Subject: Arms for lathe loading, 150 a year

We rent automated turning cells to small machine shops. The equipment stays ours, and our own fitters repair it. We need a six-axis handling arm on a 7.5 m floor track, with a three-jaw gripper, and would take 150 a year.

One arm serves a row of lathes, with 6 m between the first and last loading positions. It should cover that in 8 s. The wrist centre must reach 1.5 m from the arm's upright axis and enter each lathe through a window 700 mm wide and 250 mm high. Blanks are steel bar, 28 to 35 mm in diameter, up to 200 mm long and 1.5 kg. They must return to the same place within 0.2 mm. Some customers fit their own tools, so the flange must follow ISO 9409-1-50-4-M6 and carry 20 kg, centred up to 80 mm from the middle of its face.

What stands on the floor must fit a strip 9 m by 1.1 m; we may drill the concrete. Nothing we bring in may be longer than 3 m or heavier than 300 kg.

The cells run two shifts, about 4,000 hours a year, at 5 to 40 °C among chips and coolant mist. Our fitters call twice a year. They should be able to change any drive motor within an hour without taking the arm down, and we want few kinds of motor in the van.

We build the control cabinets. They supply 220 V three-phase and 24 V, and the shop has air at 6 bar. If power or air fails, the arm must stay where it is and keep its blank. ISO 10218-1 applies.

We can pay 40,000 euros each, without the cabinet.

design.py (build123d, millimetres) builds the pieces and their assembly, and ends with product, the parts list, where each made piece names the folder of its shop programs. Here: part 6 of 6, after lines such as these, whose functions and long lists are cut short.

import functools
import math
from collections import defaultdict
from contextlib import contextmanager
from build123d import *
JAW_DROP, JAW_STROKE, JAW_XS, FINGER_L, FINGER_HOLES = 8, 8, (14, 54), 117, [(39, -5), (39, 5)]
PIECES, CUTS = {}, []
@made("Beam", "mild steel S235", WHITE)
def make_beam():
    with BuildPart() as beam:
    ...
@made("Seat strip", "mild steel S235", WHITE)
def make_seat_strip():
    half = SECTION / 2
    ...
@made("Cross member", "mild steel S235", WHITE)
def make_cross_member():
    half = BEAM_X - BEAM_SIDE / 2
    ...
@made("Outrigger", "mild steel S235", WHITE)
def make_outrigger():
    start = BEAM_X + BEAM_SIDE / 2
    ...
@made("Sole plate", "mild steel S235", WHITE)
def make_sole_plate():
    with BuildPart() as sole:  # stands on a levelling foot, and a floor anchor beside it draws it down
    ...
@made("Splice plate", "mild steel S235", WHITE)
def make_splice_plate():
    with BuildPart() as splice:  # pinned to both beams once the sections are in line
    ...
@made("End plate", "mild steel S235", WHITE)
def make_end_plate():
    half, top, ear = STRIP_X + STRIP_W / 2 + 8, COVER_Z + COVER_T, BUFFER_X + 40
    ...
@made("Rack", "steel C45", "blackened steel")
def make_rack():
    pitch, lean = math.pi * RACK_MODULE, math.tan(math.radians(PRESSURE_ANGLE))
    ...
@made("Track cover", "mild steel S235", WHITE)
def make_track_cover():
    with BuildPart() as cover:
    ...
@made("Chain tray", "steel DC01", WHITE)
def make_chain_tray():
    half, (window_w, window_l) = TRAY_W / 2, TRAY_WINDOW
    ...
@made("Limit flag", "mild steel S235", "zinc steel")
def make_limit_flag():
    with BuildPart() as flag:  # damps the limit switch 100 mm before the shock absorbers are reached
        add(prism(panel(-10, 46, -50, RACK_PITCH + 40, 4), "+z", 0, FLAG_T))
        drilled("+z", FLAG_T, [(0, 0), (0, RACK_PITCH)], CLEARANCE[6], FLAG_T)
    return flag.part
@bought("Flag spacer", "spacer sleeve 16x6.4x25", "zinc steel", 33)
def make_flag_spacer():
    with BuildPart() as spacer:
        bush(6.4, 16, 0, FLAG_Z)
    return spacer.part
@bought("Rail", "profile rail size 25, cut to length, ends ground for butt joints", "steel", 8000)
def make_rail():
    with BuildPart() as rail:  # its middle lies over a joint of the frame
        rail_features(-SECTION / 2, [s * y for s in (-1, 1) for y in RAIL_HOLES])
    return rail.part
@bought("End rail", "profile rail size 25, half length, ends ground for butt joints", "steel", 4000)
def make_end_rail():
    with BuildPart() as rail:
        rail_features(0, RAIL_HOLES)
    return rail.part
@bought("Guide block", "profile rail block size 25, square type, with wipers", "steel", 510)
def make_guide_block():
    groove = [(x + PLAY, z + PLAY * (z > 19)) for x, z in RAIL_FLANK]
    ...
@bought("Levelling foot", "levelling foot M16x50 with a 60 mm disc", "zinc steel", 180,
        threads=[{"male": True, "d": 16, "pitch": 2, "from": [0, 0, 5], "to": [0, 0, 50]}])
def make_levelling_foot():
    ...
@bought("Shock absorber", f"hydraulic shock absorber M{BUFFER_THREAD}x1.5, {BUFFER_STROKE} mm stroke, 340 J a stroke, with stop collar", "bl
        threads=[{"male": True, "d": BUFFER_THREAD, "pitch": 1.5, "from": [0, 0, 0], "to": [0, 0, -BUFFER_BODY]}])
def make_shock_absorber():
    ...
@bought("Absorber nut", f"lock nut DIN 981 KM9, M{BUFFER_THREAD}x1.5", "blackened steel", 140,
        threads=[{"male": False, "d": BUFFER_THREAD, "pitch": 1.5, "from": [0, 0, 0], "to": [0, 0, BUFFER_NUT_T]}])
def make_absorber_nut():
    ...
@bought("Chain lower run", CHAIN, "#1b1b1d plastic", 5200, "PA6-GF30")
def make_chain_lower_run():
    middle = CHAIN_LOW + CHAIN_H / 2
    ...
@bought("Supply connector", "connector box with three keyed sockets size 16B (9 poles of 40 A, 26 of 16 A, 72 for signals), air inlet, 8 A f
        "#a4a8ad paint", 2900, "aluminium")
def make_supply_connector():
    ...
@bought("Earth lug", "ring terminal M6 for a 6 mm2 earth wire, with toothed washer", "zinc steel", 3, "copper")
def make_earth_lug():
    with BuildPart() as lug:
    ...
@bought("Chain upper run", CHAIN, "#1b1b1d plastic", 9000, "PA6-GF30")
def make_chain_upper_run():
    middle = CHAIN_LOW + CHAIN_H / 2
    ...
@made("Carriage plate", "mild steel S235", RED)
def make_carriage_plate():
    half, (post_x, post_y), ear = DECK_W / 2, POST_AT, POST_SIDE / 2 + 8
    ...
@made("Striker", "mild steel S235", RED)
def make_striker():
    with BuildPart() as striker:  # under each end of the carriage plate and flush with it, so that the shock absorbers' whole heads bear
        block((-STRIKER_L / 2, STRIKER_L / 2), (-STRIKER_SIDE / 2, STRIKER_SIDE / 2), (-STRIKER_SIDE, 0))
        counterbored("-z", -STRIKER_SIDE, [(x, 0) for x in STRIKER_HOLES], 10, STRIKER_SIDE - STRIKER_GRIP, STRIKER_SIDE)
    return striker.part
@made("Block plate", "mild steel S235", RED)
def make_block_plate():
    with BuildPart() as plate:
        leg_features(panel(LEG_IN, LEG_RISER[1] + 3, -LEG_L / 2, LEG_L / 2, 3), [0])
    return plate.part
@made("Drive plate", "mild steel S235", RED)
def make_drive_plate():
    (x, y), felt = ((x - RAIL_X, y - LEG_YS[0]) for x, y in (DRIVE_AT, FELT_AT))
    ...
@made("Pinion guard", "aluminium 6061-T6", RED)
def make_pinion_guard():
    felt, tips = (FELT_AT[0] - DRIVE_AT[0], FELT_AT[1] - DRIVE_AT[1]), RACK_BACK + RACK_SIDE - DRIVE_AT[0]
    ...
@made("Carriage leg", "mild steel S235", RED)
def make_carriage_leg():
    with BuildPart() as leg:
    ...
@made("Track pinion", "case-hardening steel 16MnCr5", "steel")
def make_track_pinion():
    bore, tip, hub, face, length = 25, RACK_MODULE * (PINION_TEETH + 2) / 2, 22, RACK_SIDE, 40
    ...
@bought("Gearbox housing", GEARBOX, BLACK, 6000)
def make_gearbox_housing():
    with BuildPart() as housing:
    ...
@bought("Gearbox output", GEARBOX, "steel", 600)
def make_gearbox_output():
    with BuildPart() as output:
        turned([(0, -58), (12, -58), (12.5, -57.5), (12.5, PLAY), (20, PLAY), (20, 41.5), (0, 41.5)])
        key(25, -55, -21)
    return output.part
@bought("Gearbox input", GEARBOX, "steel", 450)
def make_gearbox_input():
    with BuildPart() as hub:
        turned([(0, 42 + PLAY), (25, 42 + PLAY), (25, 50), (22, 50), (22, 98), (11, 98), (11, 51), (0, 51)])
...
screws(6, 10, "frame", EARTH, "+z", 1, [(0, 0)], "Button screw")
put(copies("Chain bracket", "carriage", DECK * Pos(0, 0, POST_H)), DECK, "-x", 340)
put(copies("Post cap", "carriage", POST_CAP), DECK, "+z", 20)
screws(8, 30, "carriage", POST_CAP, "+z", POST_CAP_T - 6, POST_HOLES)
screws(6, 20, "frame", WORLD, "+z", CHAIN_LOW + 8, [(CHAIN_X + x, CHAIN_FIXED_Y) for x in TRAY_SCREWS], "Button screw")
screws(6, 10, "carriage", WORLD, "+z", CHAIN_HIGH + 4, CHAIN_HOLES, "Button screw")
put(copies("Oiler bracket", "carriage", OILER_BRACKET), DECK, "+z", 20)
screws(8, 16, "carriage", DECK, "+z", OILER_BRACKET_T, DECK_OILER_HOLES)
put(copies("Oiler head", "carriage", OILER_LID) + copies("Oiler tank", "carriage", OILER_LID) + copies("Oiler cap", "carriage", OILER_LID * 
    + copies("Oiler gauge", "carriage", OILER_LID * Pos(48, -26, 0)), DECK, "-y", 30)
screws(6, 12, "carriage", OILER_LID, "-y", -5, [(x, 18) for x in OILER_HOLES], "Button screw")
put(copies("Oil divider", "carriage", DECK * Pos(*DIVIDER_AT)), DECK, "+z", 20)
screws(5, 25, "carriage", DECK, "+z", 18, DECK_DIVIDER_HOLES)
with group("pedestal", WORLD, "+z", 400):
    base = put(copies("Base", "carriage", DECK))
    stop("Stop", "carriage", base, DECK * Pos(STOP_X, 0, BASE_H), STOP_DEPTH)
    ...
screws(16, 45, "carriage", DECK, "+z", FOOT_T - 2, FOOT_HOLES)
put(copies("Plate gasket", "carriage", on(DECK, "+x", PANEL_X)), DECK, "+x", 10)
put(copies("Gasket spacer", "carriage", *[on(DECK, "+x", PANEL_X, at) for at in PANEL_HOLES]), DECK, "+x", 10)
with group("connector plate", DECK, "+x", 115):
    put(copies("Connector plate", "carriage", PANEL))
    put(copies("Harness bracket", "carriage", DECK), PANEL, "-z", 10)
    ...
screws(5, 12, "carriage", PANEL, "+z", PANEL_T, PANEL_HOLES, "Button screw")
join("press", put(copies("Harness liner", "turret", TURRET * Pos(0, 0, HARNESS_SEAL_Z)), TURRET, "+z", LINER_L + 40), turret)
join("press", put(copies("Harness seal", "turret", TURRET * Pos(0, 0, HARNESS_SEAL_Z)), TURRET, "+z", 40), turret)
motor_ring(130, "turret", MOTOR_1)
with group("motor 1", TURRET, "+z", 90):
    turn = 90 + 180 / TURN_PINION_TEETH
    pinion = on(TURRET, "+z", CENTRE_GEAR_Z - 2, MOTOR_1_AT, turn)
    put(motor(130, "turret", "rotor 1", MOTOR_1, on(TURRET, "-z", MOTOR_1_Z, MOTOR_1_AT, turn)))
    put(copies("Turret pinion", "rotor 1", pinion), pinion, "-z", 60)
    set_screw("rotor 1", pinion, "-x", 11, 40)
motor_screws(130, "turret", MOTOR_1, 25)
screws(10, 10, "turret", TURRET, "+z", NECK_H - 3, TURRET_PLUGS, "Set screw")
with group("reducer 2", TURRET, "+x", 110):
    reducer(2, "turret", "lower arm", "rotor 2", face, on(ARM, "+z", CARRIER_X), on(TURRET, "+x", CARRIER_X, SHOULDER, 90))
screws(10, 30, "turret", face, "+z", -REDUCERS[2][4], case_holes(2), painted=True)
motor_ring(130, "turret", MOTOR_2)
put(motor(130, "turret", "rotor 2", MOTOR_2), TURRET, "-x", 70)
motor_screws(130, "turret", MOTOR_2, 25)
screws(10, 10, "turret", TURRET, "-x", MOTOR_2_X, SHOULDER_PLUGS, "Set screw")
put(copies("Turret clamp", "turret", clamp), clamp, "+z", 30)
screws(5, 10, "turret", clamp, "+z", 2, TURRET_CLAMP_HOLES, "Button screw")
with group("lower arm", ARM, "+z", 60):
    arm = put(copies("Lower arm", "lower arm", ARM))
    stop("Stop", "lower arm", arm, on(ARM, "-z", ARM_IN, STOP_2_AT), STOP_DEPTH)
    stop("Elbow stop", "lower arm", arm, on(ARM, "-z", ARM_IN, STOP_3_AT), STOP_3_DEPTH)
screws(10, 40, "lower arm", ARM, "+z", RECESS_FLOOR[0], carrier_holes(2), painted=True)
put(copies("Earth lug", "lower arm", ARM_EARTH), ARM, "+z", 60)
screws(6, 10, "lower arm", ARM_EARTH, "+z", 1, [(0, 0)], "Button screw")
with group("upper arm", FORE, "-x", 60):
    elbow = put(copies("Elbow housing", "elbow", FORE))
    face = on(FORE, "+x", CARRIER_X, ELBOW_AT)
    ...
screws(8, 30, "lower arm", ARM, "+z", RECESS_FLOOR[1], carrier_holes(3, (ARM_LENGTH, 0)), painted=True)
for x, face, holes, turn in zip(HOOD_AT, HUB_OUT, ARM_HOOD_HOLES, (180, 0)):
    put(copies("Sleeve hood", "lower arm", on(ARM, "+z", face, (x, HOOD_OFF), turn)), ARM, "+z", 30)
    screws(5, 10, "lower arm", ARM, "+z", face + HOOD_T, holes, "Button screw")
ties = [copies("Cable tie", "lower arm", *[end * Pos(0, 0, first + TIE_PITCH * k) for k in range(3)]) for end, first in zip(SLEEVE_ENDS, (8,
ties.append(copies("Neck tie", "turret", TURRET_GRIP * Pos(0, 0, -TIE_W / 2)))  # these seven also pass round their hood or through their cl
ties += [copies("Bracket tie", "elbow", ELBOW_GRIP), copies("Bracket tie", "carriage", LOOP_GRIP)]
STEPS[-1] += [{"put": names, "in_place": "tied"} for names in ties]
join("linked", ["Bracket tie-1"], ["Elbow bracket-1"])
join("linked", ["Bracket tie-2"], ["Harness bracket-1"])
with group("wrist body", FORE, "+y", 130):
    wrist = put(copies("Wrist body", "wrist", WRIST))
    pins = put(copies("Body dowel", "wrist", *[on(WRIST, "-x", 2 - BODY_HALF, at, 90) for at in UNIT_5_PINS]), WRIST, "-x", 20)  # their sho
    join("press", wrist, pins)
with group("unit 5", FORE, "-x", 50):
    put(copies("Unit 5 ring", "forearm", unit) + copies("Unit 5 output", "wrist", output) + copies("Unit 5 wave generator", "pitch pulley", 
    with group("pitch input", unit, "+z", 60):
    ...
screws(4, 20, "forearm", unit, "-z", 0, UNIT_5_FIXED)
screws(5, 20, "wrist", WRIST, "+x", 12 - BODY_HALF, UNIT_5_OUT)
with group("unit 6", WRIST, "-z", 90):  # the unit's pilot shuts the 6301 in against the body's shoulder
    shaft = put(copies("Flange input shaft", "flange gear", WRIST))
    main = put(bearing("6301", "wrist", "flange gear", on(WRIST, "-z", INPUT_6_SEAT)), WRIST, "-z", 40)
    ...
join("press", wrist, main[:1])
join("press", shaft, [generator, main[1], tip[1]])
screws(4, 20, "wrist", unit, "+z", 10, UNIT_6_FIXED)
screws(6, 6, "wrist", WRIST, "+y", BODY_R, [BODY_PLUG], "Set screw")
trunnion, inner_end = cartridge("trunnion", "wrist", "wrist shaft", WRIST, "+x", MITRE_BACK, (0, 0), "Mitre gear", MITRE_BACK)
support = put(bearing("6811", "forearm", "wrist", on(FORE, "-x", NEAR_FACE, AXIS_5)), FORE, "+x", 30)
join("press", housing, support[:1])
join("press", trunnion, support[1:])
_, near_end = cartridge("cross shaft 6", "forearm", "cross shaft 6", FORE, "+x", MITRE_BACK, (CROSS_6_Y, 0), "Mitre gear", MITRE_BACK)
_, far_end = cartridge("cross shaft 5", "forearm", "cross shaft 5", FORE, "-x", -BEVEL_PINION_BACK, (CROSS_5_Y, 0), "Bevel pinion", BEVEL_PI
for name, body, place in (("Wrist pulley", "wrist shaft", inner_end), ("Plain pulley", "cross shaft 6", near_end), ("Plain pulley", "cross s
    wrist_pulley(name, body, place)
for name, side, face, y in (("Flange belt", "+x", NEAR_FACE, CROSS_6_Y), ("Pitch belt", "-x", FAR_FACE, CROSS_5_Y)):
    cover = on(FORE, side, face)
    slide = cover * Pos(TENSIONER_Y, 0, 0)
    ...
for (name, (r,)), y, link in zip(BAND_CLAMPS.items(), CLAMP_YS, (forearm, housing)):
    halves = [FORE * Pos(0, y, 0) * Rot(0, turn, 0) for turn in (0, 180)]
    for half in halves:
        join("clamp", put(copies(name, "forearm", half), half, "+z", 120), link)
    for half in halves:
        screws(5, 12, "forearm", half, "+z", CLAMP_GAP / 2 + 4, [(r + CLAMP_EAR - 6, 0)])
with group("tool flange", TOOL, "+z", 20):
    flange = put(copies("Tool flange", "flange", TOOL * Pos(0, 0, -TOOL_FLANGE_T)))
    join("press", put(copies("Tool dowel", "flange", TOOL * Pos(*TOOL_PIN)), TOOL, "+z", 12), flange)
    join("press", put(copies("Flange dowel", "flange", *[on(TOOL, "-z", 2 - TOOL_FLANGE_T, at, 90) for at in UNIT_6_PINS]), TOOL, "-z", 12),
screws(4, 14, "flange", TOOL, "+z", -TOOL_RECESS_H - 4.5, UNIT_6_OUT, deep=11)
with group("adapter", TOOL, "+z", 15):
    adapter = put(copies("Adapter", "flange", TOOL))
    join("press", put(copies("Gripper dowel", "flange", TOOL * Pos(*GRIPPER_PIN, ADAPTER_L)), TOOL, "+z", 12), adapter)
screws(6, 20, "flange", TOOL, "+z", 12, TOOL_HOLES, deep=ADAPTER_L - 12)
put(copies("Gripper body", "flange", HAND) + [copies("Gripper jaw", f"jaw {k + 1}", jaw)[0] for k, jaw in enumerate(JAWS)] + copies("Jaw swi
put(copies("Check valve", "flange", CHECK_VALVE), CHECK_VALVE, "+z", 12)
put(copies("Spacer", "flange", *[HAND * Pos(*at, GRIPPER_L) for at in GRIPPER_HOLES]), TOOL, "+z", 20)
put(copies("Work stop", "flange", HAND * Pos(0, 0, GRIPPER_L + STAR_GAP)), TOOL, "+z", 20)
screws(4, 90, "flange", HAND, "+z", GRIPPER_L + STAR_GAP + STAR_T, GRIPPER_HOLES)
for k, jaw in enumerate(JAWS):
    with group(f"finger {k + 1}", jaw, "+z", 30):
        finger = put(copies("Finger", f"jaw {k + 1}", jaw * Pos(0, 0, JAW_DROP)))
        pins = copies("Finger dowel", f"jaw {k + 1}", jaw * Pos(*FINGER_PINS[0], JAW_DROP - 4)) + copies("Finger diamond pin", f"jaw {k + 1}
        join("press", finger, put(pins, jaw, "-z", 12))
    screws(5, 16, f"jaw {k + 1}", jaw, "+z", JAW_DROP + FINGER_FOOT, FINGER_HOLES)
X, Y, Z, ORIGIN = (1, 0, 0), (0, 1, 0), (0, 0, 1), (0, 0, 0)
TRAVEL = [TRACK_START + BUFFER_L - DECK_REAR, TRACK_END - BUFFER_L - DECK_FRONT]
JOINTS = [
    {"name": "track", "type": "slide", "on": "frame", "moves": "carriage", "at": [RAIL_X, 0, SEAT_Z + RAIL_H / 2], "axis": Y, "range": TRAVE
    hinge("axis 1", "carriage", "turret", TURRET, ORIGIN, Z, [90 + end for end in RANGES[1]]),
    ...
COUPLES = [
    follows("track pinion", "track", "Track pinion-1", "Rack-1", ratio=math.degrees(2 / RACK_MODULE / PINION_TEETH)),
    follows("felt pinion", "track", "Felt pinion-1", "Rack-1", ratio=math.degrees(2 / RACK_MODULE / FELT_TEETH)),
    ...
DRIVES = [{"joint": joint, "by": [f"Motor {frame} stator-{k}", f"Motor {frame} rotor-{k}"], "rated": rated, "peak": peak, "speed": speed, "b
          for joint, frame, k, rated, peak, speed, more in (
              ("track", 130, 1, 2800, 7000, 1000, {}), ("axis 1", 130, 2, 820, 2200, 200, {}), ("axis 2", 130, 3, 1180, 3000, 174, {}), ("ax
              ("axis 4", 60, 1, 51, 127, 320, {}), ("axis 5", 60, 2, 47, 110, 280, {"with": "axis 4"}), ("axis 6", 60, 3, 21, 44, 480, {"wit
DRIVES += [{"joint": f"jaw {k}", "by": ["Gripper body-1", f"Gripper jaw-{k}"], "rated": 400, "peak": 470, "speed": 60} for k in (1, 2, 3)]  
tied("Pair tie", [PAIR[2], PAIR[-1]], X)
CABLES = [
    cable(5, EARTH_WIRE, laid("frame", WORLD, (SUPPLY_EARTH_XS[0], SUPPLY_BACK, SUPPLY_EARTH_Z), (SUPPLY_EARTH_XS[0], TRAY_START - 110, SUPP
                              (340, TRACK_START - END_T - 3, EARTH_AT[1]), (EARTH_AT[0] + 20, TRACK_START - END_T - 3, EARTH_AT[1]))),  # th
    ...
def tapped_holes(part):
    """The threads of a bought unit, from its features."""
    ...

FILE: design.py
def shape_of(name):
    words = name.removesuffix(" painted").split()
    for table, make in ((PULLEYS, make_pulley), (BEVELS, make_bevel), (SEALS, make_seal), (NUTS, make_nut), (DOWELS, make_dowel), (DIAMOND_PINS, make_diamond_pin), (BELTS, make_belt), (O_RINGS, make_o_ring),
                        (WASHERS | SHIMS | STOP_PADS, make_ring), (SHAFT_KEYS, make_key), (BAND_CLAMPS, make_band_clamp), (TIES, make_tie)):
        if name in table:
            return make(*table[name])
    if words[0] == "Hex":
        return make_hex_screw(*map(int, words[-1][1:].split("x")))
    if "screw" in name.lower():
        return make_screw(" ".join(words[:-1]), *map(int, words[-1][1:].split("x")))
    if words[0] == "Bearing" and words[1] in BEARINGS:
        return make_bearing_ring(words[1], words[2] == "outer")
    if words[0] in ("Motor", "Reducer") and words[1].isdigit():
        return {"stator": make_stator, "rotor": make_rotor, "case": make_reducer_case, "carrier": make_reducer_carrier, "input": make_reducer_input}[words[2]](int(words[1]))
    return globals()["make_" + "_".join(words).lower()]()


def each(name):
    shape = shape_of(name)
    return [Part(shape.wrapped.Moved(place.wrapped)) for place in places[name]]


if __name__ == "__main__":
    assembly = Compound(children=[
        *each("Beam"),  # Beam
        *each("Cross member"),  # Cross member
        *each("Outrigger"),  # Outrigger
        *each("Sole plate"),  # Sole plate
        *each("Seat strip"),  # Seat strip
        *each("End plate"),  # End plate
        *each("Levelling foot"),  # Levelling foot
        *each("Lock nut"),  # Lock nut
        *each("Splice plate"),  # Splice plate
        *each("Screw M8x20"),  # Screw M8x20
        *each("Splice dowel"),  # Splice dowel
        *each("End rail"),  # End rail
        *each("Screw M6x20"),  # Screw M6x20
        *each("Rail"),  # Rail
        *each("Guide block"),  # Guide block
        *each("Rack"),  # Rack
        *each("Screw M6x25"),  # Screw M6x25
        *each("Flag spacer"),  # Flag spacer
        *each("Limit flag"),  # Limit flag
        *each("Button screw M6x35"),  # Button screw M6x35
        *each("Drive plate"),  # Drive plate
        *each("Gearbox housing"),  # Gearbox housing
        *each("Gearbox output"),  # Gearbox output
        *each("Gearbox input"),  # Gearbox input
        *each("Gearbox washer"),  # Gearbox washer
        *each("Hex screw M8x35"),  # Hex screw M8x35
        *each("Set screw M6x35"),  # Set screw M6x35
        *each("Jack nut"),  # Jack nut
        *each("Track pinion"),  # Track pinion
        *each("Set screw M6x8"),  # Set screw M6x8
        *each("Felt axle"),  # Felt axle
        *each("Felt pinion"),  # Felt pinion
        *each("Pinion guard"),  # Pinion guard
        *each("Screw M6x40"),  # Screw M6x40
        *each("Block plate"),  # Block plate
        *each("Carriage leg"),  # Carriage leg
        *each("Track cover"),  # Track cover
        *each("Button screw M5x8"),  # Button screw M5x8
        *each("Shock absorber"),  # Shock absorber
        *each("Absorber nut"),  # Absorber nut
        *each("Chain tray"),  # Chain tray
        *each("Button screw M6x10"),  # Button screw M6x10
        *each("Earth lug"),  # Earth lug
        *each("Button screw M6x12"),  # Button screw M6x12
        *each("Earth nut"),  # Earth nut
        *each("Carriage plate"),  # Carriage plate
        *each("Base dowel"),  # Base dowel
        *each("Limit switch"),  # Limit switch
        *each("Screw M5x35"),  # Screw M5x35
        *each("Chain post"),  # Chain post
        *each("Screw M8x40"),  # Screw M8x40
        *each("Striker"),  # Striker
        *each("Screw M10x100"),  # Screw M10x100
        *each("Leg dowel"),  # Leg dowel
        *each("Motor 130 stator"),  # Motor 130 stator
        *each("Motor 130 rotor"),  # Motor 130 rotor
        *each("Screw M8x25"),  # Screw M8x25
        *each("Chain lower run"),  # Chain lower run
        *each("Chain upper run"),  # Chain upper run
        *each("Supply connector"),  # Supply connector
        *each("Chain bracket"),  # Chain bracket
        *each("Post cap"),  # Post cap
        *each("Screw M8x30"),  # Screw M8x30
        *each("Button screw M6x20"),  # Button screw M6x20
        *each("Oiler bracket"),  # Oiler bracket
        *each("Screw M8x16"),  # Screw M8x16
        *each("Oiler head"),  # Oiler head
        *each("Oiler tank"),  # Oiler tank
        *each("Oiler cap"),  # Oiler cap
        *each("Oiler gauge"),  # Oiler gauge
        *each("Oil divider"),  # Oil divider
        *each("Screw M5x25"),  # Screw M5x25
        *each("Base"),  # Base
        *each("Stop pin"),  # Stop pin
        *each("Stop pad"),  # Stop pad
        *each("Carrier dowel"),  # Carrier dowel
        *each("Cable tube"),  # Cable tube
        *each("Turret"),  # Turret
        *each("Tube seal"),  # Tube seal
        *each("Reducer 1 case"),  # Reducer 1 case
        *each("Reducer 1 carrier"),  # Reducer 1 carrier
        *each("Reducer 1 input"),  # Reducer 1 input
        *each("Case ring 1"),  # Case ring 1
        *each("Tube ring"),  # Tube ring
        *each("Centre gear"),  # Centre gear
        *each("Screw M4x16"),  # Screw M4x16
        *each("Screw M10x40"),  # Screw M10x40
        *each("Screw M16x45"),  # Screw M16x45
        *each("Plate gasket"),  # Plate gasket
        *each("Gasket spacer"),  # Gasket spacer
        *each("Connector plate"),  # Connector plate
        *each("Board spacer"),  # Board spacer
        *each("Battery board"),  # Battery board
        *each("Screw M3x10"),  # Screw M3x10
        *each("Union ring"),  # Union ring
        *each("Air union"),  # Air union
        *each("Union nut"),  # Union nut
        *each("Socket gasket"),  # Socket gasket
        *each("Base socket"),  # Base socket
        *each("Base plug"),  # Base plug
        *each("Button screw M4x8"),  # Button screw M4x8
        *each("Button screw M5x12"),  # Button screw M5x12
        *each("Harness seal"),  # Harness seal
        *each("Motor ring 130"),  # Motor ring 130
        *each("Turret pinion"),  # Turret pinion
        *each("Set screw M4x5"),  # Set screw M4x5
        *each("Set screw M10x10"),  # Set screw M10x10
        *each("Reducer 2 case"),  # Reducer 2 case
        *each("Reducer 2 carrier"),  # Reducer 2 carrier
        *each("Reducer 2 input"),  # Reducer 2 input
        *each("Case ring 2"),  # Case ring 2
        *each("Screw M10x30 painted"),  # Screw M10x30 painted
        *each("Turret clamp"),  # Turret clamp
        *each("Button screw M5x10"),  # Button screw M5x10
        *each("Lower arm"),  # Lower arm
        *each("Elbow stop pin"),  # Elbow stop pin
        *each("Elbow stop pad"),  # Elbow stop pad
        *each("Screw M10x40 painted"),  # Screw M10x40 painted
        *each("Elbow housing"),  # Elbow housing
        *each("Reducer 3 case"),  # Reducer 3 case
        *each("Reducer 3 carrier"),  # Reducer 3 carrier
        *each("Reducer 3 input"),  # Reducer 3 input
        *each("Case ring 3"),  # Case ring 3
        *each("Screw M6x25 painted"),  # Screw M6x25 painted
        *each("Forearm"),  # Forearm
        *each("Bearing cup"),  # Bearing cup
        *each("Seal sleeve"),  # Seal sleeve
        *each("Pitch tube"),  # Pitch tube
        *each("Shaft bush"),  # Shaft bush
        *each("Bearing 6804 outer"),  # Bearing 6804 outer
        *each("Bearing 6804 inner"),  # Bearing 6804 inner
        *each("Wheel shim"),  # Wheel shim
        *each("Tube key"),  # Tube key
        *each("Bevel wheel"),  # Bevel wheel
        *each("Centre shaft"),  # Centre shaft
        *each("Shaft key"),  # Shaft key
        *each("Mitre gear"),  # Mitre gear
        *each("Gear shim"),  # Gear shim
        *each("Wrist housing"),  # Wrist housing
        *each("Bearing 6901 outer"),  # Bearing 6901 outer
        *each("Bearing 6901 inner"),  # Bearing 6901 inner
        *each("Screw M6x35 painted"),  # Screw M6x35 painted
        *each("Set screw M8x8"),  # Set screw M8x8
        *each("Nose"),  # Nose
        *each("Bearing 6815 outer"),  # Bearing 6815 outer
        *each("Bearing 6815 inner"),  # Bearing 6815 inner
        *each("Nose seal"),  # Nose seal
        *each("Roll flange"),  # Roll flange
        *each("Screw M6x30"),  # Screw M6x30
        *each("Unit 4 ring"),  # Unit 4 ring
        *each("Unit 4 output"),  # Unit 4 output
        *each("Unit 4 wave generator"),  # Unit 4 wave generator
        *each("Screw M4x35"),  # Screw M4x35

        *each("Screw M5x20"),  # Screw M5x20
        *each("Screw M6x80"),  # Screw M6x80
        *each("Set screw M8x6"),  # Set screw M8x6
        *each("Roll gear"),  # Roll gear
        *each("Screw M3x14"),  # Screw M3x14
        *each("Bearing 6704 outer"),  # Bearing 6704 outer
        *each("Bearing 6704 inner"),  # Bearing 6704 inner
        *each("Pitch gear"),  # Pitch gear
        *each("Coupling"),  # Coupling
        *each("Plate dowel"),  # Plate dowel
        *each("Plate diamond pin"),  # Plate diamond pin
        *each("Motor plate"),  # Motor plate
        *each("Plate seal"),  # Plate seal
        *each("Plate ring"),  # Plate ring
        *each("Motor 60 stator"),  # Motor 60 stator
        *each("Motor 60 rotor"),  # Motor 60 rotor
        *each("Roll pinion"),  # Roll pinion
        *each("Pitch pinion"),  # Pitch pinion
        *each("Set screw M12x12"),  # Set screw M12x12
        *each("Motor lantern"),  # Motor lantern
        *each("Screw M4x60"),  # Screw M4x60
        *each("Motor 80 stator"),  # Motor 80 stator
        *each("Motor 80 rotor"),  # Motor 80 rotor
        *each("Motor ring 80"),  # Motor ring 80
        *each("Box hood"),  # Box hood
        *each("Clinch nut"),  # Clinch nut
        *each("Box end"),  # Box end
        *each("Box lug"),  # Box lug
        *each("Junction box"),  # Junction box
        *each("Valve"),  # Valve
        *each("Button screw M4x10"),  # Button screw M4x10
        *each("Box trough"),  # Box trough
        *each("Grommet"),  # Grommet
        *each("Elbow bracket"),  # Elbow bracket
        *each("Screw M8x30 painted"),  # Screw M8x30 painted
        *each("Sleeve hood"),  # Sleeve hood
        *each("Cable tie"),  # Cable tie
        *each("Bracket tie"),  # Bracket tie
        *each("Wrist body"),  # Wrist body
        *each("Unit 5 ring"),  # Unit 5 ring
        *each("Unit 5 output"),  # Unit 5 output
        *each("Unit 5 wave generator"),  # Unit 5 wave generator
        *each("Screw M4x20"),  # Screw M4x20
        *each("Unit 6 ring"),  # Unit 6 ring
        *each("Unit 6 output"),  # Unit 6 output
        *each("Unit 6 wave generator"),  # Unit 6 wave generator
        *each("Set screw M6x6"),  # Set screw M6x6
        *each("Cartridge"),  # Cartridge
        *each("Cross shaft"),  # Cross shaft
        *each("Screw M4x25"),  # Screw M4x25
        *each("Bearing 6811 outer"),  # Bearing 6811 outer
        *each("Bearing 6811 inner"),  # Bearing 6811 inner
        *each("Bevel pinion"),  # Bevel pinion
        *each("Wrist pulley"),  # Wrist pulley
        *each("Set screw M4x10"),  # Set screw M4x10
        *each("Plain pulley"),  # Plain pulley
        *each("Tensioner slide"),  # Tensioner slide
        *each("Tensioner roller"),  # Tensioner roller
        *each("Flange belt"),  # Flange belt
        *each("Wrist cover"),  # Wrist cover
        *each("Screw M4x20 painted"),  # Screw M4x20 painted
        *each("Pitch belt"),  # Pitch belt
        *each("Forearm clamp"),  # Forearm clamp
        *each("Screw M5x12"),  # Screw M5x12
        *each("Wrist clamp"),  # Wrist clamp
        *each("Tool flange"),  # Tool flange
        *each("Screw M4x14"),  # Screw M4x14
        *each("Tool dowel"),  # Tool dowel
        *each("Adapter"),  # Adapter
        *each("Gripper dowel"),  # Gripper dowel
        *each("Gripper body"),  # Gripper body
        *each("Gripper jaw"),  # Gripper jaw
        *each("Jaw switch"),  # Jaw switch
        *each("Check valve"),  # Check valve
        *each("Spacer"),  # Spacer
        *each("Work stop"),  # Work stop
        *each("Screw M4x90"),  # Screw M4x90
        *each("Finger"),  # Finger
        *each("Harness bracket"),  # Harness bracket
        *each("Button screw M4x6"),  # Button screw M4x6
        *each("Neck tie"),  # Neck tie
        *each("Pair tie"),  # Pair tie
        *each("Harness liner"),  # Harness liner
        *each("Circlip"),  # Circlip
        *each("Tube spacer"),  # Tube spacer
        *each("Cartridge seal"),  # Cartridge seal
        *each("Cartridge ring"),  # Cartridge ring
        *each("Bearing 6800 outer"),  # Bearing 6800 outer
        *each("Bearing 6800 inner"),  # Bearing 6800 inner
        *each("Bearing 6301 outer"),  # Bearing 6301 outer
        *each("Bearing 6301 inner"),  # Bearing 6301 inner
        *each("Pitch input shaft"),  # Pitch input shaft
        *each("Flange input shaft"),  # Flange input shaft
        *each("Body dowel"),  # Body dowel
        *each("Flange dowel"),  # Flange dowel
        *each("Cover dowel"),  # Cover dowel
        *each("Cover diamond pin"),  # Cover diamond pin
        *each("Pitch cover"),  # Pitch cover
        *each("Finger dowel"),  # Finger dowel
        *each("Finger diamond pin"),  # Finger diamond pin
        *each("Screw M5x16"),  # Screw M5x16
    ])
    for name, piece in PIECES.items():
        if "material" in piece and "bought" in piece and (threads := tapped_holes(shape_of(name))):
            piece["threads"] = threads
    product = {
        "name": "Six-axis handling arm on a floor track",
        "yearly": 150,
        "pieces": PIECES,
        "bodies": dict(bodies),
        "joins": joins,
        "tolerances": {"together": [["Beam", "Splice plate"], ["Carriage plate", "Carriage leg"], ["Carriage leg", "Drive plate"]]},
        "joints": JOINTS,
        "stops": [{"joint": "track", "at": at, "between": [f"Striker-{k + 1}", f"Shock absorber-{2 * k + 1}"]} for k, at in enumerate(TRAVEL)],
        "couples": COUPLES,
        "drives": DRIVES,
        "tools": [{"on": "Tool flange-1", "at": point(TOOL, *ORIGIN), "payload_kg": 20}],
        "cables": CABLES,
        "order": STEPS[0],
        "show": [{"move": {"track": 1900, "axis 1": 90}, "seconds": 2},
                 {"move": {"axis 2": -62, "axis 3": 42, "axis 4": 25, "axis 5": 105}, "seconds": 1},
                 {"move": {"axis 6": 180, "jaw 1": JAW_STROKE, "jaw 2": JAW_STROKE, "jaw 3": JAW_STROKE}, "seconds": 0.6},
                 {"move": {"axis 2": 0, "axis 3": 0, "axis 4": 0, "axis 5": 0}, "seconds": 1},
                 {"move": {"track": 0, "axis 1": 0, "axis 6": 0}, "seconds": 2},
                 {"move": {"jaw 1": 0, "jaw 2": 0, "jaw 3": 0}, "seconds": 0.4}],
        "stands": False,
        "mounted": feet,  # a bonded M16 anchor beside each foot draws its sole plate down; the 24 are set on site, and left out
        "spec": {"grams": 1226000, "volts": 220, "mates": [["Tool flange-1", "PCD 50"]]},
    }
